To: design office
Subject: 33/11 kV transformer for small rural substations

Our distribution customers are replacing worn-out units at unattended 33/11 kV substations. They need a 2000 kVA, 50 Hz three-phase oil-immersed transformer, vector group Yd11, with an on-load tap changer. We plan to build 200 a year.

**Duty**
- Full load continuously at -20 to +40 °C outdoors, even with the 400 V auxiliary supply dead. Temperature rise to IEC 60076: top oil 60 K, windings 65 K.
- The 33 kV line drifts up to 4.5% either way. Correct for that in steps of 3% or less without interrupting the load. A tap change that has begun to switch must finish if the auxiliary supply fails. Staff must be able to change taps by hand from the ground.
- About 20 tap changes a day, with one service visit a year.
- Losses: 3.2 kW at no load, 21 kW under load.
- Impedance 6 to 8%. Survive a short circuit at the 11 kV terminals for 2 s.
- Impulse level 200 kV on the 33 kV side, 75 kV on the 11 kV side.
- Internal faults must trip the station breaker.

**Site**
- Existing plinth: four 18 mm anchor holes on a 1070 mm square.
- Within 3.4 m long, 2.7 m deep and 2.5 m high. 7.5 t with oil, for the customers' crane.
- 33 kV cables arrive at the rear on screened connectors for EN 50181 outer cone C.
- 11 kV bars leave at the front, bare, on four M8 bolts at 28 mm square. The yard is fenced. Allow 120 mm of air to earth and 25 mm of creepage per kV at 12 kV.

**Cost and works**
- Works cost €50,000 at most.
- We are a plate fabricator and coil winder. New sheet-metal press tools are affordable only for parts used 10,000 times a year or more. Below that, use simple moulds, patterns and jigs.

**Design reasoning**

**What the ratings ask for**

2000 kVA is 35 A at 33 kV and 105 A at 11 kV. The 11 kV side is in delta, so each winding carries 61 A. About 21 kW must leave without fans, because the auxiliary supply may be dead. The other hard cases are the short circuit, the pressure of an internal fault, and a tap change that loses its supply halfway.

**A rectangular core, and what it costs in a fault**

I take 22.9 V a turn. That gives 480 turns for 11 kV and 831 for 33/√3 kV, a ratio of 1.731 against the ideal 1.732. The core is stacked from three strip widths, 180, 160 and 120 mm, to a depth of 370 mm. The net section is 617 cm² and the flux density 1.67 T.

A round stepped core of the same section would be about 300 mm across. With the same insulation its three coils would take about 360 mm more length and use up nearly all of the 3.4 m. It also needs many more strip widths. Three widths are cheaper to slit and stack, so the cost aim and the length agree on the rectangle.

The price is that flat coil sides bow in a fault, where round ones would carry the force as hoop tension. So I wind half-hard copper strip on epoxy-dotted paper, put a glass band round each coil, drive wedges against the legs and fill the gaps between phases, so that neighbouring coils bear on each other. I estimate 125 MPa in the outer flats of the end coils, still to be tested.

The 11 kV strip is 8.5 x 2.36 mm, at 3.0 A/mm². The 33 kV strip is 6 x 2 mm, at 2.9. A main gap of 34 mm, set largely by the 85 kV test, also fixes the leakage: impedance comes to about 7%. Taking 6.5% to be on the safe side, the fault current is 35 A / 0.065 = 0.54 kA. The copper then runs at 46 A/mm² and warms by about 28 K in 2 s, so force is the problem, not heat.

**Getting rid of 21 kW in still air**

Six radiators hang on valves and can be taken off, two of them as a pair. The drive cabinet needs the front, so the three front banks are 320 mm wide with 12 panels each. The rear has room for three banks of 18 panels, 520 mm wide. Together they give 63 m², and the tank adds about 8 m². That is 300 W/m², for an estimated top-oil rise of 54 K. Six small banks would leave only 44 m² in all, 480 W/m² and a rise near 79 K.

The panels are pressed sheets, seam welded in pairs. One transformer takes 72 of the small and 108 of the large, or 14,400 and 21,600 a year, so both press tools are allowed.

**Changing taps under load**

I put the taps at the star point of the 33 kV windings. There the three phases can share one insulating cylinder and one shaft. Taps at the line ends would need full 33 kV insulation between the decks. Each step is 21 turns, 2.5%, with two steps each way.

A separate selector and diverter would suit larger currents. At 35 A one selector switch does both jobs with fewer pieces, which serves the cost. Five contacts stand 30° apart on each of three decks in a glass-fibre cylinder, 300 mm outside. A main plunger and two transition plungers run over them on tungsten-copper faces. Each step is 21 x 22.9 = 481 V, so 481 / 35 gives transition resistors of 14 ohm.

Could the motor turn the contacts directly? A tap takes ten motor-shaft turns at 120 rpm, 5 s. A resistor carrying 35 A takes 17 kW, and its 16 g of wire would heat by some 1200 K in half a second. So the motor only winds a crank against two springs, from about 250 to 750 N. Past dead centre they throw a Geneva wheel to the next tap, with or without supply. Before that the wheel stays locked. A dashpot softens the blow; I estimate 45 ms for the change in hot oil, to be tested. Oil at -20 °C slows it, so the resistors' heat has to be worked out there too.

Arcing dirties oil, so the switch has its own oil, surge relay, relief valve and small conservator.

**Bringing the drive down to the ground**

A motor on the turret lid would need the shortest shaft, but the hand crank would then be over 1.6 m up. I put the gear motor in a cabinet on the front wall, with its hand-crank square about 985 mm above the plinth. A vertical shaft, a bevel gearbox, a horizontal shaft and a 10:1 worm gear reach the lid. Welded frames don't hold shafts in line, so each coupling rocks on crossed pins and each shaft has 3 mm of end play either way. An Oldham coupling lets the lid lift off.

**Tank, oil and terminals**

The tank is 1800 x 900 mm, with 8 mm walls in S355 and pressed stiffeners inside. The relief valves open at 0.55 bar. On 1.8 x 0.9 m of cover that is 89 kN, or 1.9 kN for each of the 48 M12 bolts on top of the gasket's force. The walls reach an estimated 175 MPa, half their yield.

The large conservator holds 150 litres. The 1500 litres in the tank swell by about 1.1 litres per kelvin, or 128 litres from -20 to +94 °C. A gas relay sits in its pipe, which rises towards it. The relays, relief valves and a thermometer report to a terminal box.

For 33 kV I cast epoxy cones round copper conductors, in a simple steel mould. The bare 11 kV terminals stand on glazed porcelain with three sheds. Both kinds fit the same 74 mm hole.

**Making and assembling it**

At 200 a year, plates are laser or plasma cut, bars and pipes sawn, and the tank welded. Shafts and bosses are turned, and so are the contact faces, from tungsten-copper bar. Small gaskets are die cut from nitrile sheet. Gearboxes, motor, relays, valves, breathers, bearings, controls and the conservator pipe's bellows are bought.

The core is stacked, the coils are lowered on and the top yoke is closed. The tap changer and all six bushings go into the cover, and the core is hung from it on four rods. That way every lead is joined in the open. The assembly is dried and lowered into the tank, where the core stands on the floor and springs of 2 kN on each rod hold it down. Radiators, conservators, cabinet and shafts follow.

**Check against the brief**

- Size: met, about 3020 x 2380 x 2270 mm with the cabinet door shut, against 3400 x 2700 x 2500. As the door swings open the depth reaches about 2695 mm, only 5 mm inside the limit, to be measured on the first unit. Welding tolerances can use that up, so they must be added up before release and the door narrowed if need be. A wing nut beside the door's edge would need a lug standing 36 mm out, and about 2720 mm. So the nut sits level with the door's front, where its wings turn freely, and the lug stands out only 12 mm.
- Mass: my estimate is 6.2 t with 1615 litres of oil. Adding up the pieces with solid windings gives nearer 6.8 t. Both are under 7.5 t; to be weighed.
- Plinth and terminal interfaces: met, with 18 mm holes on a 1070 mm square, cones C, and four M8 bolts at 28 mm square.
- Losses: estimated at 2.85 and 18.3 kW, to be tested.
- Temperature: top oil 54 K against 60, windings 65 K against 65, both estimates to be tested. The windings have no margin, and the lowest tap carries 5% more current, so their limit isn't shown: that tap must be worked out, and thicker strip used if it runs too hot.
- Tap range and step: met, 5.05% each way in 2.5% steps, against 4.5% and 3%. This covers the line's drift, but not the transformer's own drop of about 4% at full load and 0.9 power factor as well.
- Finishing a change, and hand operation: provided by springs and crank; the snap action is to be tested.
- Yearly service: 7300 changes against a planned contact inspection at 10,000; wear to be tested.
- Impedance: about 7% by calculation, to be measured.
- Vector group: Yd11 by the way the leads are drawn, to be confirmed by a ratio test.
- Short circuit and impulse: to be tested. The flat coils are the weak spot; their bending with the epoxy hot has to be worked out before release.
- 11 kV clearances: met, about 169 mm to the gearbox bracket where 120 is asked, and 360 mm of creepage, 30 per kV where 25 is asked. The terminals are bare, so the fence is essential. It doesn't protect staff at the cabinet, who have them within arm's reach, so safe hand operation is missed. A fixed earthed screen of closed sheet must shut off terminals and bars, at least 120 mm clear of live metal; its size, the bars' route and a way out for the warm air of the two radiators below them have to be worked out.
- Fault tripping: contacts provided, to be tested with the station breaker.
- Cost: not costed, so the €50,000 isn't shown; material and hours have to be added up. The three-width core, the single selector switch and the cut plate serve it.
- Press tools: met, only the two radiator sheets need new ones, and each passes 10,000 a year. Sintered contact faces, 3000 a year on the cylinder and 1800 on the plungers, and 200 bellows of our own would each need small forming dies. So the faces are turned from bar and the bellows is bought from stock. Its maker's size has still to be matched to the 76 x 60 mm drawn; the pipe and the two rings at its ends are cut to suit.

**To be done next**

Guard whoever works the hand crank from the 11 kV side. The screen isn't in the model that follows, and this holds up its release.

design.py (build123d, millimetres) builds the pieces and their assembly, and ends with product, the parts list, where each made piece names the folder of its shop programs. Its other words: bodies: what moves as one, the first standing still; joins: how the copies of a body hold; joints: a tree, each at 0 in the pose drawn; holds_by: the pair that keeps a setting, or hand, or load; stops: copies that meet at the end of a range; loops: pins that close a linkage; couples: gears, screws, belts and cables; followers: pushed along until they touch; springs: their two ends; order: each copy with the way it comes from, and how far; show: about six seconds of the product at work; stands: false if it is held, hung or bolted down; mounted: what a wall, door or bench holds; comes_out: pulls right out; pushed: stays until it is moved on; yearly: how many are made in a year; spec: the ratings, loads, sizes and flows of such a product; drives: what moves each axis; unit: two parts of one bought reducer or screw; harnesses: wires and cables with their ends, holds and runs, cut to length; fills: oil, gas, sand, potting or vacuum in a vessel, not drawn. Part 1 of 9:

FILE: design.py
"""Three-phase oil-immersed transformer, 2000 kVA, 33/11 kV, Yd11, with on-load tap changer."""

from math import acos, asin, atan2, cos, degrees, hypot, pi, radians, sin, sqrt, tan

from build123d import *


# ---- Seals and fasteners
GASKET_T, GASKET_GAP = 5, 4  # nitrile sheet, free and squeezed
BONDED_SEAL = {8: (14, 1), 10: (17, 1.5), 12: (19, 1.5)}  # outside, thickness; under the heads of bolts whose holes lead to oil or into the cabinet
HEXAGON = {6: (10, 4, 5.2), 8: (13, 5.3, 6.8), 10: (16, 6.4, 8.4), 12: (18, 7.5, 10.8), 16: (24, 10, 14.8), 20: (30, 12.5, 18)}  # flats, head, nut
PLUG_D, SOCKET_D, SOCKET_H, SOCKET_SUNK = 27, 40, 25, 8  # M27 x 2 fillers and drains
FITTING_D, FITTING_L, FITTING_THREAD, FITTING_STOP, CONDUIT_BORE = 25, 28, 10, 4, 16  # M25 x 1.5 conduit fittings
PITCH = {3: 0.5, 5: 0.8, 6: 1, 8: 1.25, 10: 1.5, 12: 1.75, 16: 2, 20: 2.5, FITTING_D: 1.5, PLUG_D: 2, 32: 1.5}
PIN_GRIP, SLIP, BOND = 0.02, 0.05, 0.2  # on the diameter: a pin's hole is reamed under size, a shaft's play in its bore, room for epoxy
EDGE = 0.5  # chamfer of turned edges, and of the plates' edges that a hand meets
DRAFT, CAST_R, SPOT_DEPTH = 1.5, 2, 1.5  # castings: degrees, inside corners, spot faces

# ---- Pipes (outside, wall) and flanges (outside, bolt circle, hole)
DN15, DN20, DN25, DN50, DN80 = (21.3, 2.3), (26.9, 2.6), (33.7, 3.2), (60.3, 3.6), (88.9, 3.2)
FLANGE_25, FLANGE_50, DRAIN_FLANGE = (100, 75, 11), (165, 125, 18), (115, 110, 14)  # EN 1092-1: PN6, PN16, and a square drilled as DN50 PN6
FLANGE_T, PIPE_BEND = 15, 55
PIPE_THREAD, PIPE_PITCH, PIPE_THREAD_L, PIPE_THREAD_CUT = 26.44, 1.814, 16, 20  # G3/4

# ---- Tank
TANK_L, WALL = 1800, 8
TANK_W = 900
SKID_GAUGE, SKID_L, SKID_H, SKID_W, CHANNEL_T, ANCHOR_D = 1070, 1380, 100, 50, 6, 18
FLOOR_T = 12
FLOOR_Z = SKID_H + FLOOR_T
CREASE_H, CREASE_ANGLE, CREASE_R = 130, 8, 18  # the long walls lean in at the foot
CREASE_IN = CREASE_H * tan(radians(CREASE_ANGLE))
COVER_TOP, COVER_T, COVER_L, COVER_W = 1290, 12, 1920, 1020
COVER_Z = COVER_TOP - COVER_T
RIM_W, RIM_T, STOP_BAR, STOP_L = 70, 15, 8, 880
RIM_TOP = COVER_Z - STOP_BAR
RIM_Z = RIM_TOP - RIM_T
WALL_H = RIM_Z - FLOOR_Z
RIM_EDGE, RIM_BOLTS_X, RIM_BOLTS_Y = 25, 17, 7
RIM_PITCH_X = (COVER_L - 2 * RIM_EDGE) / (RIM_BOLTS_X - 1)
RIM_PITCH_Y = (COVER_W - 2 * RIM_EDGE) / (RIM_BOLTS_Y + 1)
RIB_X, RIB_W, RIB_T = 325, 50, 10
RIB_H = 930  # it ends behind the cabinet
END_RIB_H, END_RIBS, END_RIB_PITCH = 1080, 3, 180
STIFFENER_W, STIFFENER_D, STIFFENER_T, STIFFENER_BEND, STIFFENER_NOTCH = 80, 50, 8, 18, 12  # they carry the relief pressure and the filling vacuum
STIFFENERS, STIFFENER_PITCH = 4, 380
SILL_L, SILL_W, SILL_T, SILL_Y = 1720, 100, 15, 365  # they spread the stiffeners' load over the floor
SILL_TOP = FLOOR_Z + SILL_T
COVER_RIB_X, COVER_RIBS, COVER_RIB_L, COVER_RIB_H, COVER_RIB_T, GAS_NOTCH = -120, 3, 850, 70, 12, 20
COVER_RIB_SNIPE, COVER_RIB_TOE = 200, 10
LUG_D, LUG_HOLE, LUG_H, LUG_T = 84, 36, 52, 20
TANK_LUG_OUT, TANK_LUG_Z, TANK_LUG_LAP, TANK_LUG_DROP = 115, 1200, 120, 160  # the eyes stand clear of the cover, and so do their slings
EARTH_Y, EARTH_Z, EARTH_H = 250, 200, 22
BOND_W, BOND_T, BOND_EYE = 30, 2, 16  # the earth bonds of cover and turret lid
BOSS_THREAD, POCKET_L, POCKET_BORE, POCKET_DEPTH, POCKET_THREAD = 30, 136, 14, 144, 19
RATING_Y, RATING_Z = 315, 800  # on the left wall
DRAIN_Y, DRAIN_Z, DRAIN_X, DRAIN_L, DRAIN_STEM = -300, 165, 1060, 120, 72
GUIDE_L, GUIDE_H, GUIDE_T, CONDUIT_D, CONDUIT_PITCH = 100, 44, 5, 22, 30  # conduit guides
COVER_GUIDES, RIB_GUIDE_Z, RIM_GUIDE_Y = [(x, 130) for x in (-820, -470, -120, 230)] + [(730, 310), (890, 310)], 1130, -290

# ---- Radiators: 63 m2 of panels and the tank shed 21.2 kW with the top oil 54 K above the air
BANK_Z, HEADER_CENTRES = 750, 800
PANEL_H, PANEL_T, PANEL_DEPTH, PANEL_SEAM, PANEL_PITCH, PANEL_FIRST = 790, 1, 5, 9, 45, 59
BANK_X, PANELS, PANEL_W, CHANNELS = (-775, -375, 810), 12, 320, 4
REAR_BANK_X, REAR_PANELS, REAR_PANEL_W, REAR_CHANNELS = (-680, 0, 680), 18, 520, 7
CHANNEL_LAND, PANEL_FLANK = 10, 60
BEADS, BEAD_PITCH, BEAD_W, BEAD_DEPTH = 3, 14, 7, 1
MANIFOLD_W, MANIFOLD_DEPTH, MANIFOLD_CORNER = 76, 8, 16
DIMPLE_PITCH, DIMPLE_D, SPOT_WELD_D = 90, 30, 6
SEAT, SEAT_T, SEAT_CIRCLE, PORT_D = 150, 24, 160, 80  # radiator flange: 150 square, four 18 on 160
SEAT_GROOVE, SEAT_GASKET, THROTTLE_STEM, THROTTLE_LEVER = (124, 90), (124, 100), 85, 40  # each seat is a butterfly valve; the flange closes metal to metal on it
HEADER_END, HEADER_CAP = 18, 4
BLEED_D, BLEED_BOSS, BLEED_H, BLEED_SUNK, BLEED_OUT = 12, 20, 14, 4, 80  # a vent on each upper header, a drain under each lower
HEADER_SLOT, HEADER_SLOT_Y = 12, -28
STRAP_Z, STRAP_W, STRAP_T, STRAP_OVERHANG = 200, 40, 4, 10
WELD_GAP = 0.1  # between a strap and the trimmed edges of its panels

# ---- Core and coils
CORE_X, LEG_PITCH, WINDOW_H = -190, 445, 700
PACKETS = ((180, 300), (160, 346), (120, 370))  # strip width, depth of stack: 22.9 V a turn at 1.67 T
CORE_W, CORE_D = PACKETS[0][0], PACKETS[-1][1]
YOKE_CENTRES = WINDOW_H + CORE_W
CLAMP_L, CLAMP_H, CLAMP_W, CLAMP_T, CLAMP_PAD = 1380, 140, 80, 12, 5  # each tie rod is drawn up to 9 kN
FOOT_L, FOOT_W, FOOT_H, FOOT_PIN_Y, FOOT_SUNK = 620, 100, 40, 280, 12
CORE_Z = FLOOR_Z + FOOT_H + CLAMP_H / 2 + YOKE_CENTRES / 2
LOW_YOKE_Z, TOP_YOKE_Z = CORE_Z - YOKE_CENTRES / 2, CORE_Z + YOKE_CENTRES / 2
CLAMP_Y = CORE_D / 2 + CLAMP_PAD
CLAMP_TOP = TOP_YOKE_Z + CLAMP_H / 2
LEG_X = [CORE_X + k * LEG_PITCH for k in (-1, 0, 1)]
TIE_X = [CORE_X + k * LEG_PITCH for k in (-1.5, -0.5, 0.5, 1.5)]
TIE_Y, SIDE_ROD_X, SIDE_ROD_L, HANGER_X, HANGER_Y, HANGER_BOSS = 250, 555, 450, (-590, 490), 235, 40
HANGER_SPRING, HANGER_PLAY = (45, 8, 4, 10), 5  # outside, wire, coils, preload: 2 kN each hold the core on the floor; the nuts bear only when it is lifted by the cover
HANGER_SPRING_L = COVER_Z - HANGER_BOSS - CLAMP_TOP
KVA, HV_VOLTS, LV_VOLTS, HZ, LAMINATION = 2000, 33000, 11000, 50, 0.27
COIL_H, COIL_FLAT_X, COIL_FLAT_Y = 600, 80, 286  # the coils are rectangles with round corners
COIL_FOOT, COIL_TOP = CORE_Z - COIL_H / 2, CORE_Z + COIL_H / 2
TUBE_R, LV_R, BARRIER_R, HV_R = (54, 58), (62, 92), (107, 111), (126, 165)  # corner radii, inside and outside; the main gap takes the 85 kV test at 2.5 kV/mm
COIL_MARGIN, BARRIER_OVERHANG = 20, 20  # each layer ends that far inside its coil, and the barrier that far beyond it
LV_DUCT, HV_DUCT, CROSSOVER = (75, 79), (143, 148), 40  # an oil duct halfway through each winding; the conductor crosses it at the rear
MAT_PAPER, MAT_STICK, MAT_PITCH, MAT_ANGLES = 0.5, 6, 38, (15, 45, 75)
# Half-hard strip under 0.45 of paper; the layer paper is dotted with epoxy, which bonds each coil against the through fault
LV_TURNS, LV_STRIP = 480, (8.5, 2.36)  # 8 layers of 60 turns, 0.5 of paper between them
HV_TURNS, TAP_STEP, HV_STRIP = 831, 21, (6, 2)
TAP_PITCH, TAP_WINDOW, BAND_T = 135, (70, 24), 2.5  # each tap leaves at its own turn, between two belts of the glass band
PHASE_BARRIER_T = LEG_PITCH - COIL_FLAT_X - 2 * (HV_R[1] + BAND_T)
PACKING_T, WEDGE_T, WEDGE_W = (COIL_FLAT_Y - CORE_D) / 2 + TUBE_R[0], (COIL_FLAT_X - CORE_W) / 2 + TUBE_R[0], 240
END_RING_T, END_RING_GAP, BLOCK_L = (WINDOW_H - COIL_H) / 2, 70, 220
OIL_GROOVE, OIL_GROOVE_W, OIL_GROOVE_PITCH, DUCT_GROOVE, DUCT_GROOVE_W, BARRIER_GROOVE_W = 32, 40, 90, 10, 8, 30
BARRIER_GROOVE = BARRIER_OVERHANG + 2
EARTH_STRAP_W, EARTH_STRAP_T, EARTH_STRAP_Y, EARTH_STRAP_IN = 30, 1, 140, 40
CLAMP_EARTH_X, COVER_EARTH_X = -60, -260  # from the core's middle: a slack lead earths the rear top clamp to the cover
CLAMP_SPAN = YOKE_CENTRES - CLAMP_H
BLOCK_H = (CLAMP_SPAN - COIL_H) / 2 - END_RING_T
CLEAT_T, CLEAT_W, CLEAT_Y, CLEAT_BOLT_Y, LEAD_Y, TAB_T = 30, 110, 330, 305, 345, 8
LEAD_HOLE, BUNDLE_HOLE, DELTA_Y, DELTA_Z, LV_END_X = 9, 21, 365, 1030, 18
CABLE_LUGS = {16: (19, 36, 8.5, 5.5), 25: (21, 38, 10, 7)}  # DIN 46235, by mm2: width, length, barrel and bore
CABLE_LUG_PALM, CABLE_LUG_T = 12, 2

# ---- Bushings (one seat serves 12 to 36 kV, 250 A: hole 74, four M10 studs on 123, stem M12)
BUSHING_X = [-320 + k * 365 for k in (-1, 0, 1)]
BUSHING_Z = COVER_TOP + GASKET_GAP
BUSHING_HOLE, BUSHING_CIRCLE, BUSHING_FLANGE, BUSHING_FLANGE_T, BUSHING_NECK = 74, 123, 106, 16, 70
CLAMP_RING, CLAMP_RING_BORE, CLAMP_RING_T, CUSHION_T = 148, 80, 6, 2
HALF_RING_T = 12  # a half ring carries the gasket's force as a beam between its two studs
# 11 kV leaves by porcelain: 169 of air to earth where 12 kV asks for 120, and 30 of creepage a kV
LV_Y, LV_H, LV_CAP_T, LV_FLAG_Z = -330, 234, 6, 1556
LV_TAIL, LV_TAIL_D, LV_BORE, LV_THROAT, LV_STEM_Z, LV_STEM_L = 80, 60, 22, 14, 1178, 407
LV_THREADS, LV_SOCKET, THIN_NUT, GUIDE_SPIGOT, LV_KEY_Z, LV_KEY_HOLE = (40, 50), 32, 6, 12, -55, 8
LV_PALM_T, LV_PALM_Z, LV_PALM_PITCH = 8, 82, 28
SHEDS, SHED_D, SHED_FIRST, SHED_PITCH, SHED_RIM, SHED_RISE, SHED_DRIP, TRUNK_D = 3, 126, 92, 43, 7, 21, 3, 64
KNOB_D, KNOB_H, KNOB_NECK = 48, 22, 34
# 33 kV enters by screened cable connectors, so that none of it is bare in air
HV_Y, HV_TAIL, HV_TAIL_D, HV_COLLAR = 350, 120, 46, 36
CONE_TIP, CONE_FOOT, CONE_L, CONE_SOCKET = 46, 56, 90, 29  # EN 50181 outer cone C, with an M16 socket
HV_CONDUCTOR_D, HV_SHOULDER, HV_STUD_L = 25, 4, 20
HV_STOP_D, HV_STOP_BORE, HV_CIRCLE, HV_STOP_DRAIN = 164, 116, 140, 12

# ---- Conservator, gauge and gas relay
CONS_X, CONS_Z, CONS_D, CONS_T, CONS_FRONT, CONS_L = -1265, 1962, 500, 4, -406, 790
END_D, END_T, END_RING, END_CIRCLE, END_BOLTS = 615, 10, 12, 575, 16
END_Y = CONS_FRONT - GASKET_GAP - END_T
SADDLE_Y, SADDLE_T, SADDLE_FOOT, SADDLE_TOP, SADDLE_H, SADDLE_TOE, SADDLE_TOE_H = 340, 8, 160, 272, 540, 455, 58
SOLE_Y, SOLE_W, SOLE_T, PAD_T = 335, 100, 10, 10
SOLE_Z = COVER_TOP + PAD_T
SOLE_BOLT_Y, SOLE_BOLT_X, SOLE_STUD_X = 303, (-1200, -1020), -850
ARM_L, ARM_H, ARM_W, ARM_Y = 340, 80, 45, 330
FILLER_Y, VENT_Y, BREATHER_X, BREATHER_Z = 250, -200, -1020, 1120
GAUGE_Z, GAUGE_OUT, GAUGE_SEAT, GLASS_D, GLASS_BORE, GLASS_L = 1774, 50, 18, 48, 40, 432
GAUGE_SCREWS, GAUGE_FLANGE_T, GAUGE_PLUG, GAUGE_H, GAUGE_RIM, GLASS_TICK = (84, 44), 10.5, 10, 86, 38, 40
SCREEN_T, SCREEN_R, SCREEN_L = 1, (GLASS_D + BOND) / 2, GLASS_L + GAUGE_SEAT - GAUGE_RIM
GAUGE_PORT, GAUGE_PORT_L, GAUGE_RISER = 20, 62, 16
GAUGE_CAP_D, GAUGE_CAP_H = 50, 8
RETURN_TUBE, RETURN_IN, RETURN_Z = (4, 0.5), 8, 2180  # joins the top of the glass to the conservator's dried air
LEVEL_MARKS, LEVEL_MARK_X, FLOAT_Z, FLOAT_H = (1842, 1920), (-100, -50), 1880, 26
RELAY_X, RELAY_Z, RELAY_L, SHUTOFF_L, SHUTOFF_STEM = -995, 1492, 190, 50, 92
SHUTOFF_X = RELAY_X - RELAY_L / 2 - GASKET_GAP - SHUTOFF_L / 2
RELAY_IN_X, RELAY_OUT_X = RELAY_X + RELAY_L / 2 + GASKET_GAP, SHUTOFF_X - SHUTOFF_L / 2 - GASKET_GAP
TANK_PIPE_X, ELBOW_R = -815, 51  # EN 10253 2D elbow
ELBOW_Z = RELAY_Z - ELBOW_R
RELAY_RISE = degrees(atan2(1.5, 100))  # gas climbs through the relay toward the conservator
BELLOWS_D, BELLOWS_BORE, BELLOWS_L, SUMP_H = 76, 54, 60, 30  # the bellows takes up the conservator's tolerance; the stub stands proud of its sump
BELLOWS_PLY, BELLOWS_FOLDS, BELLOWS_TRAVEL, BELLOWS_RING_T = 0.7, 7, 4, 1.5
BELLOWS_Z = CONS_Z - CONS_D / 2 - SUMP_H - BELLOWS_L
RELAY_GLAND = (-50, 100, 70)

# ---- Turret, relief valves and small conservator
TURRET_X, TURRET_D, TURRET_T, LID_D, LID_T, LID_TOP = 650, 530, 6, 630, 12, 1632
LID_Z = LID_TOP - LID_T
TURRET_TOP = LID_Z - GASKET_GAP
LID_CIRCLE, LID_BOLTS, TURRET_GUSSET_H = 586, 24, 110
SWITCH_RELIEF = (665, -150)
TANK_RELIEF, THERMOMETER, THERMOMETER_GLAND = (400, 335), (800, 360), (86, 0, 90)
NECK_D, NECK_BORE, NECK_H, RELIEF_D, RELIEF_CIRCLE, RELIEF_BOLTS = 140, 130, 115, 205, 175, 6
NECK_SKIRT = 10  # a neck ends that far under its plate, so that gas runs past it to the relay
RELIEF_GLAND, RELIEF_OUT, RELIEF_VENTS = (135, 0, 160), (0.8, 0, -0.6), 12
DRUM_X, DRUM_Z, DRUM_D, DRUM_T, DRUM_L, DRUM_END_T, DRUM_RIM = 1355, 1917, 180, 3, 740, 5, 10
DRUM_END_D = DRUM_D - 2 * DRUM_T - 0.2
DRUM_FILLER_Y, DRUM_VENT_Y, DRUM_BREATHER_X = -200, 150, 1165
RAIL, RAIL_T, RAIL_Y, RAIL_START, RAIL_END, RAIL_STUD_X, CRADLE_FOOT, CRADLE_BEND = 35, 5, 290, 710, 1400, 725, 46, 6
RAIL_GUIDE_X = 945
SURGE_X, SURGE_Z, SURGE_L, TURRET_PIPE_X = 1130, 1710, 130, 880
SURGE_GLAND = (68, -76, 50)
SUCTION_X, SUCTION_Y, SUCTION_DROP_X, SUCTION_Z = 855, -75, 1080, 750
STAY_Z, STAY_W, STAY_T, STAY_END = 850, 50, 8, 40  # holds and earths the suction pipe
U_BOLT_D, U_BOLT_SPAN, U_BOLT_LEG, U_BOLT_THREAD = 10, 40, 45, 40  # DIN 3570 A 30
BOX_Y, BOX_Z, BOX_L, BOX_H, BOX_D, BOX_EARS, BOX_GLANDS, GLAND_PITCH, GLAND_L = -300, 850, 220, 200, 90, 250, 5, 40, 14  # terminal box
BOSS_L = 60
BOX_X = TANK_L / 2 + BOSS_L + BOX_D / 2

# ---- Drive shafts
SHAFT_X, SHAFT_Y, SHAFT_Z, STUB_D = 350, -590, 1742, 25
SHAFT_D, SHAFT_T, SHAFT_L = 42.4, 4, 363
SHAFT_PLAY, SHAFT_SLOT, COUPLING_PLAY = 3, 8.1, 1  # end play each way, and room to rock 1.5 degrees, for the weldments' tolerance and the tank's warmth
COUPLING_D, COUPLING_L, COUPLING_PIN, STUB_IN = 62, 70, 17, 32
COUPLING_SPAN = SHAFT_L + COUPLING_L
LOW_COUPLING_Z, FRONT_COUPLING_Y = 1103, -515
BRACKET_W, BRACKET_T, BRACKET_Y, SHELF_Z, SHELF_FRONT, GUSSET_X, GUSSET_T = 280, 10, -440, 1605, -660, 42, 6
BRACKET_BEND, SHELF_R, BEVEL_BOLTS, HEAD_CIRCLE, UNIT_FOOT_T = 12, 20, 170, 136, 14
HEAD_CENTRES, HEAD_RATIO, POINTER_RATIO = 100, 10, 120
HEAD_SPIGOT, HEAD_LAND = 50, 90  # the head gear is centred in the lid, and its land is the gasket's stop
WORM_END, WORM_BEARING_D, WORM_BEARING_W = 66, 52, 15

# ---- Spring drive and selector switch
MODULE, TEETH, BACKLASH, GEAR_W, GEAR_HUB = 2.5, 32, 0.2, 20, 10
INPUT_X = SHAFT_X + HEAD_CENTRES
CRANK_X = INPUT_X + MODULE * TEETH
TAPS, TAP_ANGLE = 5, 30
GENEVA_CENTRES = TURRET_X - CRANK_X
GENEVA_THROW = GENEVA_CENTRES * sin(radians(TAP_ANGLE / 2))
GENEVA_R = GENEVA_CENTRES * cos(radians(TAP_ANGLE / 2))
GENEVA_Z, GENEVA_T, GENEVA_PIN, GENEVA_LOCK, GENEVA_CIRCLE = 1330, 12, 12, 21, 50
GENEVA_ARM_Z, GENEVA_ARM, GENEVA_HUB = GENEVA_Z + GENEVA_T + 2, 14, 34
DOG_Z, DOG_D, DOG_L, DOG_SLIT, ANVIL_WINDOW = 20, 10, 30, 11, 20
HUB_BEARING_D, HUB_BEARING_W, HUB_SHOULDER, HUB_LIP, HUB_LIP_T = 32, 7, 23, 29, 3  # 6804
POST_H, POST_THREAD, POST_CIRCLE, BASE_D, BASE_T = 90, 25, 430, 480, 12
BASE_TOP = COVER_TOP + POST_H + BASE_T
JOURNAL, SHOULDER, BEARING_D, BEARING_W = 20, 26, 42, 12  # 6004
INNER_SEAT, OUTER_SEAT, HUB_SEAT = JOURNAL + 0.01, BEARING_D - 0.02, JOURNAL - SLIP  # k5, N7, and a slip fit
CRANK_PIN_SEAT = 10.03  # s6
HOUSING_H, HOUSING_SCREWS, HOUSING_FOOT, HOUSING_LIP, PILOT_D, PILOT_H = 48, 84, 10, 36, 50, 5
HOUSING_TOP = BASE_TOP + HOUSING_H
CRANK_Z, CRANK_T, CRANK_THROW, LOST_MOTION = HOUSING_TOP + GEAR_HUB + GEAR_W + 0.2, 20, 25, 170
COLUMN_FLOAT, DISC_PIN = 1.5, 12  # the column stands on the cylinder's floor, and its shaft slides in the bearings
SPACER_PLAY = 0.5  # the column's inner spacer is that much shorter than the outer, so it never loads the balls
DISC_Z = HOUSING_TOP + COLUMN_FLOAT
CROSS_PIN_Z, DISC_PIN_Z, TONGUE_TOP = CRANK_Z + CRANK_T / 2, DISC_Z + DISC_PIN, 1600
TONGUE_T, TONGUE_H, TONGUE_LEAD, DISC_H, DISC_MARK_R, DISC_MARK_L = 10, 16, 3, 26, 28, 10
OLDHAM_D, OLDHAM_FLOAT, OLDHAM_H, OLDHAM_DEPTH, OLDHAM_PIN = 40, 3, 36, 26, 12
OLDHAM_Z = TONGUE_TOP - TONGUE_H - OLDHAM_H
EYE_T, EYE_L, ROD_D, ROD_SPIGOT, ROD_THREAD, ROD_SEAT, SEAT_COLLAR, SEAT_SPIGOT = 14, 44, 12, 14, 40, 64, 10, 10
SWIVEL, SWIVEL_D, SWIVEL_X, SWIVEL_PIN, SWIVEL_PIN_L, SWIVEL_THREAD = 36, 52, 780, 20, 35, 26
OUTER_SPRING, INNER_SPRING, CONTACT_SPRING = (34, 4, 18, 25), (22, 3, 26, 25), (11, 1.4, 6, 6)  # outside, wire, coils, preload
ROD_Z = CRANK_Z + CRANK_T + 0.3 + EYE_T / 2
SPRING_X = CRANK_X - CRANK_THROW + ROD_SEAT
SPRING_L = SWIVEL_X - SWIVEL / 2 - SPRING_X
DASHPOT_D, DASHPOT_BORE, DASHPOT_L, DASHPOT_FLOOR, DASHPOT_SPIGOT = 35, 30, 72, 5, 18
PISTON_L, PISTON_GAP, PISTON_THREAD, ORIFICE_D, ORIFICE_R = 12, 3, 14, 2.5, 11
PISTON_Z = ROD_SEAT + SPRING_L + SWIVEL + DASHPOT_FLOOR + PISTON_GAP
ROD_END = PISTON_Z + PISTON_L + 11
CYLINDER_D, CYLINDER_BORE, CYLINDER_Z, CYLINDER_FLOOR = 300, 280, 370, 30
CYLINDER_TOP = COVER_Z - GASKET_GAP
CYLINDER_RING, CYLINDER_RING_T, CYLINDER_CIRCLE, CYLINDER_BOLTS, CYLINDER_THREAD = 370, 30, 340, 12, 17
RING_PIN_ANGLES, RING_PIN_R, FLOOR_RIM, FOOT_BEARING, FOOT_BEARING_Z = (0, 90, 180, 270), 143, 10, 25, 6
DIP_D, DIP_BORE, DIP_OFFSET, DIP_FOOT, DIP_TOP, DIP_INLET, DIP_LAP = 16, 12, 90.5, 10, 1440, 26, 20  # the tube that draws oil from the switch's floor
DIP_SEAL, DIP_FLOAT, FUNNEL_D, FUNNEL_H = (27, 15), 3, 42, 20
COLUMN_D, COLUMN_TUBE, COLUMN_BORE, COLUMN_SEAT, COLUMN_Z, COLUMN_TOP, COLUMN_PIN_Z = 60, 38, 40, 62, 410, 1318, 1285
DECK_Z, COLLECTOR_DROP, CARRIER_T, CARRIER_R, CARRIER_W = (520, 720, 920), 60, 30, 118, 80
TAP_ANGLES = [-90 + (k - TAPS // 2) * TAP_ANGLE for k in range(TAPS)]
CONTACT_D, CONTACT_R, CONTACT_SEAT_R, CONTACT_COLLAR, CONTACT_RAMP = 32, 130, 148, 8, (7, 3)
SPANNER_HOLE, SPANNER_PITCH, COLLECTOR_SHANK, COLLECTOR_THREAD, STAR_POST, STAR_W, STAR_T = 4, 28, 28, 14, 34, 20, 2
SPOT_FACE, TERMINAL_L, RELIEF_W, ARCING_T, PLUNGER_THREAD, PLUNGER_TAIL_R = 40, 16, 3, 5, 12, 68
CONTACT_LIFT = 2  # set by the nut; anywhere from 1 to 3, each plunger makes before its neighbour breaks
PLUNGER_D, PLUNGER_ANGLES, PLUNGER_NUT_R, PLUNGER_SPRING_R, CONTACT_SPRING_L = 12, (-10, 0, 10), 80, 86, 20
PLUNGER_OUT = CONTACT_LIFT, 0, CONTACT_LIFT  # on a tap, the main plunger is pressed back and the transition plungers rest on their nuts
COLLECTOR_D, COLLECTOR_H, COLLECTOR_LEAD, BRUSH_L, BRUSH_OUT = 96, 28, 7, 26, 6
PIGTAIL_ROOM, PIGTAIL_HOLE, PIGTAIL_FLOOR = 8, 4, 6
RESISTOR_AT, FORMER_D, FORMER_BORE, FORMER_L = ((-64, -22), (-64, 22)), 22, 12, 115
RESISTOR_WIRE, RESISTOR_TURNS, RESISTOR_PITCH, RESISTOR_DROP = 0.7, 68, 1, 22  # 4.9 m of nichrome, 14 ohm: the step voltage over the winding's current
RESISTOR_D, RESISTOR_L = FORMER_D + SLIP + 2 * RESISTOR_WIRE, RESISTOR_TURNS * RESISTOR_PITCH + RESISTOR_WIRE

# ---- Drive cabinet
CAB_X, CAB_Z, DOOR_W, DOOR_H, DOOR_R, DOOR_T, DOOR_Y, DOOR_DEPTH = 260, 728, 600, 674, 35, 2, -780, 30
CAB_INSET, CAB_T, CAB_FRONT = 7, 3, -772
CAB_W, CAB_H, CAB_R = DOOR_W - 2 * CAB_INSET, DOOR_H - 2 * CAB_INSET, DOOR_R - CAB_INSET
CAB_BACK = -TANK_W / 2 - BOSS_L
CAB_TOP, CAB_FLOOR = CAB_Z + CAB_H / 2, CAB_Z - CAB_H / 2
WINDOW, TYPE_PLATE, NAME_PLATE = (366, 822, 104, 136), (142, 827, 140, 92), (256, 533, 345, 56)  # x, z, width, height
HINGE_OUT, HINGE_Z, HINGE_H, KNUCKLE_R, HINGE_LEAF, DOOR_PLATE_T = 12, (550, 888), 30, 8, 9, 1.5
DOOR_SWING, BUFFER_D, BUFFER_H = 97, 22, 10  # the door opens against two buffers on the radiator beside it
HINGE_X, HINGE_Y = CAB_X + DOOR_W / 2 + HINGE_OUT, DOOR_Y + DOOR_DEPTH
LATCH_OUT, LATCH_Y, LATCH_Z, LATCH_REACH, LATCH_LUG_T = 8, -715, 556, 65, 6  # the wing nut sits level with the door's front, so the lug can be short and the door opens within 2.7 m
LATCH_X = CAB_X - DOOR_W / 2 - LATCH_OUT
CLEVIS_NOSE, CLEVIS_W, CLEVIS_H, CLEVIS_SLOT, SWING_EYE, SWING_THREAD = 16, 24, 20, 8.4, 18, 24
HAND_CRANK_OUT, HAND_CRANK_Y, HAND_CRANK_TOP, HAND_CRANK_THROW, GRIP_Z = 30, -600, 780, 125, 365
HAND_CRANK_D, HAND_CRANK_BEND, CRANK_SQUARE, GRIP_L, GRIP_DEPTH = 12, 20, 12.1, 68, 58
GRIP_PIN_Z = 25
GRIP_PIN = (-HAND_CRANK_THROW, GRIP_Z + GRIP_PIN_Z - HAND_CRANK_TOP)
CLIP_Z, CLIP_T = (620, 758), 0.8
CAB_BOLTS, PLATE_FIXINGS, SPACER_L, PLATE_T = (480, 540), (400, 540), 9, 4
PLATE_Y = CAB_BACK - CAB_T - SPACER_L - PLATE_T
MOTOR_CIRCLE, SEAL_PLATE_D, SEAL_PLATE_FOOT, SEAL_PLATE_T, MOTOR_SHAFT_Z, CAM_PIN_Z = 86, 110, 100, 8, 910, 922
POINTER_Z, CAM_DEPTH, CAM_EARS, DIAL_T, DIAL_SCREWS, DIAL_SCREW_Z = 835, 220, 144, 2, 46, 793
DIAL_TICK_R, DIAL_TICK_L = 41, 10
DIN_Z, DIN_L, DIN_H, DIN_SCREWS, DUCT_Z = (690, 520), 420, 7.5, 375, 600  # DIN rail 35 x 7.5
TERMINALS, TERMINAL_W, TERMINAL_D, CAB_GLAND_X, CAB_GLAND_Y = 16, 6, 42, (300, 340), -560
POINTER_HUB, POINTER_T, DUCT_PITCH, DUCT_SLOTS = 18, 6, 25, 16
CAB_EARTH, WALL_EARTH, DOOR_EARTH, STUD_COLLAR = (170, -600), (-700, 580), (470, 450), 2.5  # earth studs on floor (x, y), wall (y, z) and door (x, z)
CAB_LIP, CAB_LIP_T, DOOR_SEAL_W, DOOR_SEAL_T = 15, 6, 11, 9
DEVICE_H, DEVICE_D, DEVICE_NOSE, BUTTON_D, BUTTON_COLLAR, BUTTON_TRAVEL = 90, 68, 45, 11, 14, 3
WORM_DROP, MOTOR_FRONT, HAND_SHAFT_D, HAND_PINION_D, HAND_PINION_END = 70, 75, 17, 22, 25  # the gear motor's shaft for the hand crank
CUTOUT_X, CUTOUT_W, CUTOUT_D, CUTOUT_TIP, CUTOUT_AXIS, CUTOUT_PLUNGER, CUTOUT_SCREWS = (17, 44), 40, 28, 9, 19, 7, ((35, -13), (35, 13))
CAB_EYE_X, CAB_EYE_Y, CAB_EYE_D, CAB_EYE_HOLE, CAB_EYE_H, CAB_EYE_T = 166, 100, 34, 14, 13, 6

UP, DOWN, FRONT, BACK, RIGHT, LEFT = (0, 0, 1), (0, 0, -1), (0, -1, 0), (0, 1, 0), (1, 0, 0), (-1, 0, 0)
SIDES = (-1, 1)
CUT = Mode.SUBTRACT


# ================================================================ Patterns and features
def polar(r, angle):
    return r * cos(radians(angle)), r * sin(radians(angle))


def bolt_circle(d, count=4, start=None):
    """Points on a circle, astride the centre lines unless a start angle is given."""
    return [polar(d / 2, (180 / count if start is None else start) + k * 360 / count) for k in range(count)]


def row(pitch, count):
    return [(k - (count - 1) / 2) * pitch for k in range(count)]


def corners(width, height):
    return [(x, y) for x in row(width, 2) for y in row(height, 2)]


RIM_HOLES = [(x, s * (COVER_W / 2 - RIM_EDGE)) for s in SIDES for x in row(RIM_PITCH_X, RIM_BOLTS_X)]
RIM_HOLES += [(s * (COVER_L / 2 - RIM_EDGE), y) for s in SIDES for y in row(RIM_PITCH_Y, RIM_BOLTS_Y)]
BRACKET_HOLES = [(x, y) for x, y in RIM_HOLES if y < 0 and abs(x - SHAFT_X) < BRACKET_W / 2]
BOND_HOLE = (-7 * RIM_PITCH_X, COVER_W / 2 - RIM_EDGE)
LID_HOLES = bolt_circle(LID_CIRCLE, LID_BOLTS)
RAIL_HOLES = [(x, y) for x, y in LID_HOLES if x > 0 and RAIL_Y - RAIL < abs(y) < RAIL_Y - RAIL_T]
RAIL_BOLT_Y = abs(RAIL_HOLES[0][1])
LID_BOND_HOLE = LID_HOLES[LID_BOLTS // 4]


def block(xs, ys, zs, mode=Mode.ADD):
    """A box in the open part. Each size is a pair of limits, or one number for a width about zero."""
    spans = [s if isinstance(s, tuple) else (-s / 2, s / 2) for s in (xs, ys, zs)]
    with Locations(tuple((a + b) / 2 for a, b in spans)):
        Box(*(abs(b - a) for a, b in spans), mode=mode)


def boss(d, start, end, mode=Mode.ADD):
    """A cylinder from point to point in the open part."""
    way = Vector(end) - Vector(start)
    with Locations(Plane(start, z_dir=way).location):
        Cylinder(d / 2, way.length, align=(Align.CENTER, Align.CENTER, Align.MIN), mode=mode)


def drill(d, start, end):
    boss(d, start, end, CUT)


def cross_hole(d, z, reach=60):
    drill(d, (0, -reach, z), (0, reach, z))


def pin_hole(d, z):
    cross_hole(d - PIN_GRIP, z)


def tap_drill(d):
    return {8: 6.8, 12: 10.2}.get(d, d - PITCH[d])


def tapped_hole(d, start, end, spare=3):
    """A blind thread in the open part; its core hole goes that many pitches further."""
    drill(d, start, end)
    drill(tap_drill(d), start, Vector(end) + (Vector(end) - Vector(start)).normalized() * spare * PITCH[d])


def holes(d, points):
    """Round holes in the open sketch."""
    with Locations(*points):
        Circle(d / 2, mode=CUT)


def outline(*points, mode=Mode.ADD):
    """A polygon in the open sketch."""
    area = sum(a[0] * b[1] - b[0] * a[1] for a, b in zip(points, points[1:] + points[:1]))
    Polygon(*(points if area > 0 else points[::-1]), align=None, mode=mode)


def near(sketch, *points):
    return [sketch.vertices().sort_by_distance((*p, 0))[0] for p in points]


def turn_steps(z, *steps):
    """A stepped shaft along Z in the open part, from z upward; each step is a diameter and the height at which it ends."""
    profile = [(0, z)]
    for d, top in steps:
        profile += [(d / 2, profile[-1][1]), (d / 2, top)]
    with BuildSketch(Plane.XZ) as section:
        outline(*profile, (0, profile[-1][1]))
    revolve(section.sketch, Axis.Z)


def turned(z, *steps, bore=(), edge=EDGE, lead=None):
    """As turn_steps, with a stepped bore from z upward and its edges chamfered; lead is the chamfer of the two ends."""
    def line(steps):
        points = [(0, z)]
        for d, top in steps:
            points += [(d / 2, points[-1][1]), (d / 2, top)]
        return points[1:]

    outside, inside = line(steps), line(bore or [(0, steps[-1][1])])
    shoulders = [max(a, b) for a, b in zip(outside[1::2], outside[2::2]) if abs(a[0] - b[0]) > 3 * edge]
    mouths = [p for p in (inside[0], inside[-1]) if p[0]]
    with BuildSketch(Plane.XZ) as section:
        outline(*outside, *inside[::-1])
        chamfer(near(section, outside[0], outside[-1]), lead or edge)
        if shoulders + mouths:
            chamfer(near(section, *shoulders, *mouths), edge)
    revolve(section.sketch, Axis.Z)


def lever(hub, eye, reach):
    """In the open sketch: a hub on the origin and an eye toward -x, by their diameters, with tangent flanks."""
    lean = 90 + degrees(asin((hub - eye) / 2 / reach))
    (a, b), (c, d) = polar(hub / 2, lean), polar(eye / 2, lean)
    with BuildLine():
        Line((a, b), (c - reach, d))
        ThreePointArc((c - reach, d), (-reach - eye / 2, 0), (c - reach, -d))
        Line((c - reach, -d), (a, -b))
        ThreePointArc((a, -b), (hub / 2, 0), (a, b))
        flanks = edges()
    make_face(flanks)


def hexagon(flats, z, height):
    with BuildSketch(Plane.XY.offset(z)) as section:
        RegularPolygon(flats / 2, 6, major_radius=False)
    extrude(section.sketch, height)


def channel(height, width, wall, length):
    """A channel along Z about the origin in the open part, its back on x = 0 and its flanges toward +x."""
    with BuildSketch() as section:
        Rectangle(width, height, align=(Align.MIN, Align.CENTER))
        with Locations((wall, 0)):
            Rectangle(width, height - 2 * wall, align=(Align.MIN, Align.CENTER), mode=CUT)
    extrude(section.sketch, length / 2, both=True)


def bent_strip(points, thickness, radius, width):
    """A strip in the open part, bent along a centre line of (y, z) points with that inside radius, its width about x = 0."""
    with BuildLine(Plane.YZ) as path:
        FilletPolyline(*points, radius=radius + thickness / 2)
    start, following = Vector(0, *points[0]), Vector(0, *points[1])
    with BuildSketch(Plane(start, x_dir=RIGHT, z_dir=following - start)) as section:
        Rectangle(width, thickness)
    sweep(section.sketch, path.wire())


def ring(outside, bore, height, hole=0, points=()):
    """A disc, ring, flange or tube standing on z = 0."""
    with BuildPart() as part:
        with BuildSketch():
            Circle(outside / 2)
            if bore:
                Circle(bore / 2, mode=CUT)
            if hole:
                holes(hole, points)
        extrude(amount=height)
    return part.part


def plate(length, width, thickness, radius=0, *drilled):
    """A plate or flat bar on z = 0; drilled: pairs of a diameter and its points."""
    with BuildPart() as part:
        with BuildSketch():
            if radius:
                RectangleRounded(length, width, radius)
            else:
                Rectangle(length, width)
            for d, points in drilled:
                holes(d, points)
        extrude(amount=thickness)
    return part.part


def chamfered(cut_plate, faces=(DOWN, UP)):
    """A plate with its outline's edge broken on those faces, for the hand and for the paint."""
    with BuildPart() as part:
        add(cut_plate)
        for way in faces:
            chamfer(part.faces().sort_by(Axis((0, 0, 0), way))[-1].outer_wire().edges(), EDGE)
    return part.part


def band(length, width, radius, wall, height):
    """A closed band with round corners on z = 0, by its outside sizes."""
    with BuildPart() as part:
        with BuildSketch():
            RectangleRounded(length, width, radius)
            RectangleRounded(length - 2 * wall, width - 2 * wall, radius - wall, mode=CUT)
        extrude(amount=height)
    return part.part


def bush(outside, bore, height, lead=EDGE):
    """A turned ring standing on z = 0."""
    with BuildPart() as part:
        turned(0, (outside, height), bore=[(bore, height)], lead=lead)
    return part.part


def cast_round(d, low, high):
    """A round along Z in a flask that parts on x = 0: its end faces have draft."""
    r = d / 2 + 1
    rise = r * tan(radians(DRAFT))
    with BuildPart() as part:
        boss(d, (0, 0, low - 2 * rise), (0, 0, high + 2 * rise))
        with BuildSketch(Plane.XZ):
            outline((-r, low), (0, low - rise), (r, low), (r, high), (0, high + rise), (-r, high))
        extrude(amount=r, both=True, mode=Mode.INTERSECT)
    return part.part


def bore_of(size):
    return size[0] - 2 * size[1]


def pipe(size, radius, points, threaded=None):
    """A pipe from the origin through (x, z) points, bent on that centre-line radius; threaded is its lower end if that has a G3/4."""
    with BuildPart() as part:
        with BuildLine(Plane.XZ):
            FilletPolyline((0, 0), *points, radius=radius)
        with BuildSketch(Plane((0, 0, 0), x_dir=BACK, z_dir=(points[0][0], 0, points[0][1]))):
            Circle(size[0] / 2)
            Circle(bore_of(size) / 2, mode=CUT)
        sweep()
        if threaded:
            with Locations((threaded[0], 0, threaded[1])):
                add(ring(2 * size[0], PIPE_THREAD, PIPE_THREAD_CUT), mode=CUT)
    return part.part


def flange(size, bore, thickness=FLANGE_T):
    return ring(size[0], bore, thickness, size[2], bolt_circle(size[1]))


# ================================================================ Standard parts
def make_bolt(d, length):
    flats, head, _ = HEXAGON[d]
    with BuildPart() as part:
        hexagon(flats, 0, head)
        boss(d, (0, 0, -length), (0, 0, 0))
    return part.part


def make_nut(d, height=None):
    with BuildPart() as part:
        hexagon(HEXAGON[d][0], 0, height or HEXAGON[d][2])
        Hole(d / 2)
    return part.part


def make_stud(d, length):
    with BuildPart() as part:
        boss(d, (0, 0, -length), (0, 0, 0))
    return part.part


def make_cap_screw(d, length):
    head, key = {5: (8.5, 4), 8: (13, 6)}[d]
    with BuildPart() as part:
        turn_steps(-length, (d, 0), (head, d))
        with BuildSketch(Plane.XY.offset(d)):
            RegularPolygon(key / 2, 6, major_radius=False)
        extrude(amount=-0.55 * d, mode=CUT)
    return part.part


def make_set_screw():
    with BuildPart() as part:
        boss(3, (0, 0, -5), (0, 0, 0))
        chamfer(part.edges().sort_by(Axis.Z)[0], 0.35)
        with BuildSketch():
            RegularPolygon(0.75, 6, major_radius=False)
        extrude(amount=-2, mode=CUT)
    return part.part


def make_lock_washer():
    return ring(11, 6.4, 0.7)  # serrated, pressed flat


def make_bonded_seal(d):
    outside, thickness = BONDED_SEAL[d]
    return ring(outside, d + 0.7, thickness)


def make_pin(d, length):
    with BuildPart() as part:
        boss(d, (0, 0, 0), (0, 0, length))
        chamfer(part.edges().filter_by(GeomType.CIRCLE), d / 10)
    return part.part


def make_spring_pin():
    with BuildPart() as part:
        turned(0, (4, 24), bore=[(2.4, 24)], edge=0.1, lead=0.4)
        block(0.6, (0, 2), (0, 24), CUT)
    return part.part


def make_wing_nut():
    with BuildPart() as part:
        Cone(8, 6.4, 10.4, align=(Align.CENTER, Align.CENTER, Align.MIN))
        with BuildSketch(Plane.XZ):
            for s in SIDES:
                outline((s * 5, 2), (s * 15.6, 10), (s * 20, 18.4), (s * 13.6, 20.8), (s * 5, 10))
        extrude(amount=1.6, both=True)
        Hole(4)
    return part.part


def make_gland():
    with BuildPart() as part:
        turn_steps(-8, (16, 0), (15.2, 5.5), (21.2, 20), (17.5, 25))
        hexagon(19, 0, 3.5)
        Hole(4.5)
    return part.part


def make_gland_nut():
    with BuildPart() as part:
        hexagon(24, 0, 8)
        Hole(8)
    return part.part


def make_weld_stud(d, length):
    with BuildPart() as part:
        turn_steps(0, (d + 1.5, STUD_COLLAR), (d, length))
        chamfer(part.edges().sort_by(Axis.Z)[-1], 1)
    return part.part


def make_plug():
    with BuildPart() as part:
        turn_steps(-16, (PLUG_D, 0), (36, 4))
        hexagon(22, 4, 10)
    return part.part


def make_u_bolt():
    """Its bow is centred on the origin and its legs point toward +z."""
    with BuildPart() as part:
        with BuildSketch(), Locations((U_BOLT_SPAN / 2, 0)):
            Circle(U_BOLT_D / 2)
        revolve(axis=Axis.Y, revolution_arc=180)
        for x in row(U_BOLT_SPAN, 2):
            boss(U_BOLT_D, (x, 0, 0), (x, 0, U_BOLT_LEG))
    return part.part


def make_conduit_fitting():
    with BuildPart() as part:
        turn_steps(-FITTING_THREAD, (FITTING_D, 0), (28, 10), (34, FITTING_L))
        fillet(part.edges().sort_by(Axis.Z)[-1], 4)
        hexagon(30, 0, 7)
        drill(CONDUIT_BORE, (0, 0, -FITTING_THREAD), (0, 0, FITTING_L))
        drill(CONDUIT_D, (0, 0, FITTING_STOP), (0, 0, FITTING_L))
    return part.part


def fitting_seat(mouth, way, depth=0):
    """The middle of the face on which a conduit fitting seats, or a point that deep behind it."""
    return tuple(Vector(mouth) - Vector(way) * (FITTING_L + depth))


def conduit_entry(root, mouth, way):
    """In the open part: an elbow from that point of a unit, tapped for a conduit fitting."""
    boss(22, root, fitting_seat(mouth, way, 12))
    boss(32, fitting_seat(mouth, way, 24), fitting_seat(mouth, way))
    drill(FITTING_D, fitting_seat(mouth, way), fitting_seat(mouth, way, FITTING_THREAD + 2))


# ================================================================ Tank
def make_skid():
    with BuildPart() as part:
        channel(SKID_H, SKID_W, CHANNEL_T, SKID_L)
        for z in row(SKID_GAUGE, 2):  # anchor holes
            drill(ANCHOR_D, (SKID_W / 2, -SKID_H / 2, z), (SKID_W / 2, 0, z))
    return part.part


def make_tank_floor():
    return chamfered(plate(TANK_L + 10, TANK_W - 26, FLOOR_T, 5), [DOWN])  # the walls' fillet weld takes the upper edge


def wall_foot(depth):
    """A (y, z) point of a long wall's lower edge, that deep under its outer face."""
    y, z = polar(depth, CREASE_ANGLE)
    return CREASE_IN + y, z


def wall_line():
    """The (y, z) centre line of a long wall, from its top edge down."""
    return [(WALL / 2, WALL_H), (WALL / 2, CREASE_H + WALL / 2 * tan(radians(CREASE_ANGLE / 2))), wall_foot(WALL / 2)]


def long_wall(banks):
    """Stands on z = 0 with its outer face on y = 0 and the tank toward +y."""
    inner_crease = (WALL, CREASE_H + WALL * tan(radians(CREASE_ANGLE / 2)))
    with BuildPart() as part:
        with BuildSketch(Plane.YZ) as section:
            outline((CREASE_IN, 0), wall_foot(WALL), inner_crease, (WALL, WALL_H), (0, WALL_H), (0, CREASE_H))
            fillet(near(section, inner_crease), CREASE_R)
            fillet(near(section, (0, CREASE_H)), CREASE_R + WALL)
        extrude(amount=TANK_L / 2, both=True)
        with BuildSketch(Plane.XZ):
            with Locations(*[(x, BANK_Z + z - FLOOR_Z) for x in banks for z in row(HEADER_CENTRES, 2)]):
                Circle(PORT_D / 2)
        extrude(amount=-WALL, mode=CUT)
    return part.part


def make_front_wall():
    return long_wall(BANK_X)


def make_rear_wall():
    return long_wall(REAR_BANK_X)


def end_wall(drain):
    half = TANK_W / 2 - WALL
    foot = TANK_W / 2 - CREASE_IN - WALL / cos(radians(CREASE_ANGLE))
    crease = CREASE_H + WALL * tan(radians(CREASE_ANGLE / 2))
    with BuildPart() as part:
        with BuildSketch() as face:
            outline((-foot, 0), (foot, 0), (half, crease), (half, WALL_H), (-half, WALL_H), (-half, crease))
            fillet(near(face, (half, crease), (-half, crease)), CREASE_R)
            if drain:
                holes(DN50[0] + 0.4, [(DRAIN_Y, DRAIN_Z - FLOOR_Z)])
        extrude(amount=WALL)
    return part.part


def make_left_wall():
    return end_wall(drain=False)


def make_right_wall():
    return end_wall(drain=True)


def rib(height):
    with BuildPart() as part:
        with BuildSketch():
            outline((CREASE_IN, 0), (0, CREASE_H), (0, height), (-RIB_W, height), (-RIB_W, 70), (CREASE_IN - 12, 0))
        extrude(amount=RIB_T / 2, both=True)
    return part.part


def make_rib():
    return rib(RIB_H)


def make_rib_foot():
    return rib(BANK_Z - (HEADER_CENTRES + SEAT) / 2 - FLOOR_Z - 3)  # the left rib is broken at the radiator seats


def make_rib_bar():
    return plate(RIB_W, HEADER_CENTRES - SEAT - 60, RIB_T)


def make_end_rib():
    return plate(RIB_W, END_RIB_H, RIB_T)  # ends under the rim's nuts


def stiffener_line():
    """The centre line of a pressed channel, from toe to toe: its distance from the wall, and along it."""
    back, side = STIFFENER_D - STIFFENER_T / 2, (STIFFENER_W - STIFFENER_T) / 2
    return [(0, -side), (back, -side), (back, side), (0, side)]


def pressed_channel(length):
    """In the open part: stands on z = 0 with its toes on y = 0."""
    with BuildSketch() as section:
        RectangleRounded(STIFFENER_W, 2 * STIFFENER_D, STIFFENER_BEND + STIFFENER_T)
        RectangleRounded(STIFFENER_W - 2 * STIFFENER_T, 2 * (STIFFENER_D - STIFFENER_T), STIFFENER_BEND, mode=CUT)
        Rectangle(STIFFENER_W, STIFFENER_D, align=(Align.CENTER, Align.MAX), mode=CUT)
    extrude(section.sketch, length)


def stiffener_foot():
    """What is cut from each toe: the lean of the wall, and a notch that lets the oil out."""
    crease, slope = CREASE_H + WALL * tan(radians(CREASE_ANGLE / 2)) - SILL_T, tan(radians(CREASE_ANGLE))
    return [(0, 0), (crease * slope + STIFFENER_NOTCH / 2, 0), ((crease - STIFFENER_NOTCH) * slope, STIFFENER_NOTCH), (0, crease)]


def make_floor_sill():
    return plate(SILL_L, SILL_W, SILL_T)


STIFFENER_L = RIM_Z - SILL_TOP

def make_wall_stiffener():
    with BuildPart() as part:
        pressed_channel(STIFFENER_L)
        with BuildSketch(Plane.YZ):
            outline(*stiffener_foot())
        extrude(amount=STIFFENER_W / 2, both=True, mode=CUT)
    return part.part


def make_conduit_guide():
    return plate(GUIDE_L, GUIDE_H, GUIDE_T, 0, (CONDUIT_D, [(x, 0) for x in row(CONDUIT_PITCH, 3)]))


def make_pipe_stay():
    """Reaches from the tank's wall to the suction pipe, which lies over the origin."""
    with BuildPart() as part:
        block((TANK_L / 2 - SUCTION_DROP_X, STAY_END), STAY_W, (-STAY_T, 0))
        with GridLocations(U_BOLT_SPAN, 0, 2, 1):
            Hole((U_BOLT_D + 1) / 2)
    return part.part


def make_long_rim_bar():
    return plate(COVER_L, RIM_W, RIM_T, 0, (14, [(x, RIM_EDGE - RIM_W / 2) for x in row(RIM_PITCH_X, RIM_BOLTS_X)]))


def make_short_rim_bar():
    return plate(COVER_W - 2 * RIM_W, RIM_W, RIM_T, 0, (14, [(x, RIM_EDGE - RIM_W / 2) for x in row(RIM_PITCH_Y, RIM_BOLTS_Y)]))


def make_gasket_stop():
    return plate(STOP_L, STOP_BAR, STOP_BAR)


def make_long_gasket_stop():
    return plate(STOP_L + TANK_L - TANK_W, STOP_BAR, STOP_BAR)


def make_cover_gasket():
    return band(COVER_L - 70, COVER_W - 70, 28, 24, 10)


def lifting_eye(d, hole, height, thickness):
    with BuildPart() as part:
        with BuildSketch():
            Rectangle(d, height, align=(Align.CENTER, Align.MIN))
            with Locations((0, height)):
                Circle(d / 2)
                Circle(hole / 2, mode=CUT)
            Rectangle(d, d, align=(Align.CENTER, Align.MAX), mode=CUT)
        extrude(amount=thickness / 2, both=True)
    return part.part


def make_lifting_lug():
    return lifting_eye(LUG_D, LUG_HOLE, LUG_H, LUG_T)


def make_tank_lug():
    """Lapped on an end wall; its eye is on the origin and the tank toward +x."""
    heel, r = TANK_LUG_OUT + TANK_LUG_LAP, LUG_D / 2
    with BuildPart() as part:
        with BuildSketch() as face:
            Circle(r)
            outline((0, r), (heel, r), (heel, -TANK_LUG_DROP), (TANK_LUG_OUT, -TANK_LUG_DROP), (LUG_H, -r), (0, -r))
            fillet(near(face, (heel, r), (heel, -TANK_LUG_DROP), (LUG_H, -r)), LUG_T)
            Circle(LUG_HOLE / 2, mode=CUT)
        extrude(amount=LUG_T / 2, both=True)
    return chamfered(part.part)


def tapped_boss(d, height, thread, depth):
    with BuildPart() as part:
        turned(0, (d, height), lead=1)
        tapped_hole(thread, (0, 0, height), (0, 0, height - depth))
    return part.part


def make_mounting_boss():
    return tapped_boss(40, BOSS_L, 12, BOSS_THREAD)


def make_earth_boss():
    return tapped_boss(40, EARTH_H, 12, EARTH_H)


def make_locating_pin():
    with BuildPart() as part:
        turn_steps(0, (25, 30))
        chamfer(part.edges().sort_by(Axis.Z)[-1], 6)
    return part.part


def make_radiator_valve():
    """Welded on the tank's wall at z = 0, its spindle along X."""
    axis = SEAT_T / 2
    with BuildPart() as part:
        add(plate(SEAT, SEAT, SEAT_T, 12, (PORT_D, [(0, 0)]), (16, bolt_circle(SEAT_CIRCLE))))
        with Locations((0, 0, SEAT_T - GASKET_GAP)):
            add(ring(*SEAT_GROOVE, GASKET_GAP), mode=CUT)
        for y, z in ((-8.5, 8.5), (8.5, -8.5)):  # stop pins
            boss(5, (SEAT / 2, y, axis + z), (THROTTLE_STEM, y, axis + z))
        drill(10.1, (0, 0, axis), (SEAT / 2, 0, axis))
    return part.part


def make_radiator_valve_disc():
    with BuildPart() as part:
        boss(PORT_D - 0.2, (0, -1.5, 0), (0, 1.5, 0))
        boss(10, (0, 0, 0), (SEAT / 2, 0, 0))
        boss(12, (SEAT / 2, 0, 0), (THROTTLE_STEM, 0, 0))
        block((THROTTLE_STEM - 5, THROTTLE_STEM), 12, (0, THROTTLE_LEVER))
    return part.part


ARM_NOTCH = RIM_Z - SOLE_Z + ARM_H / 2
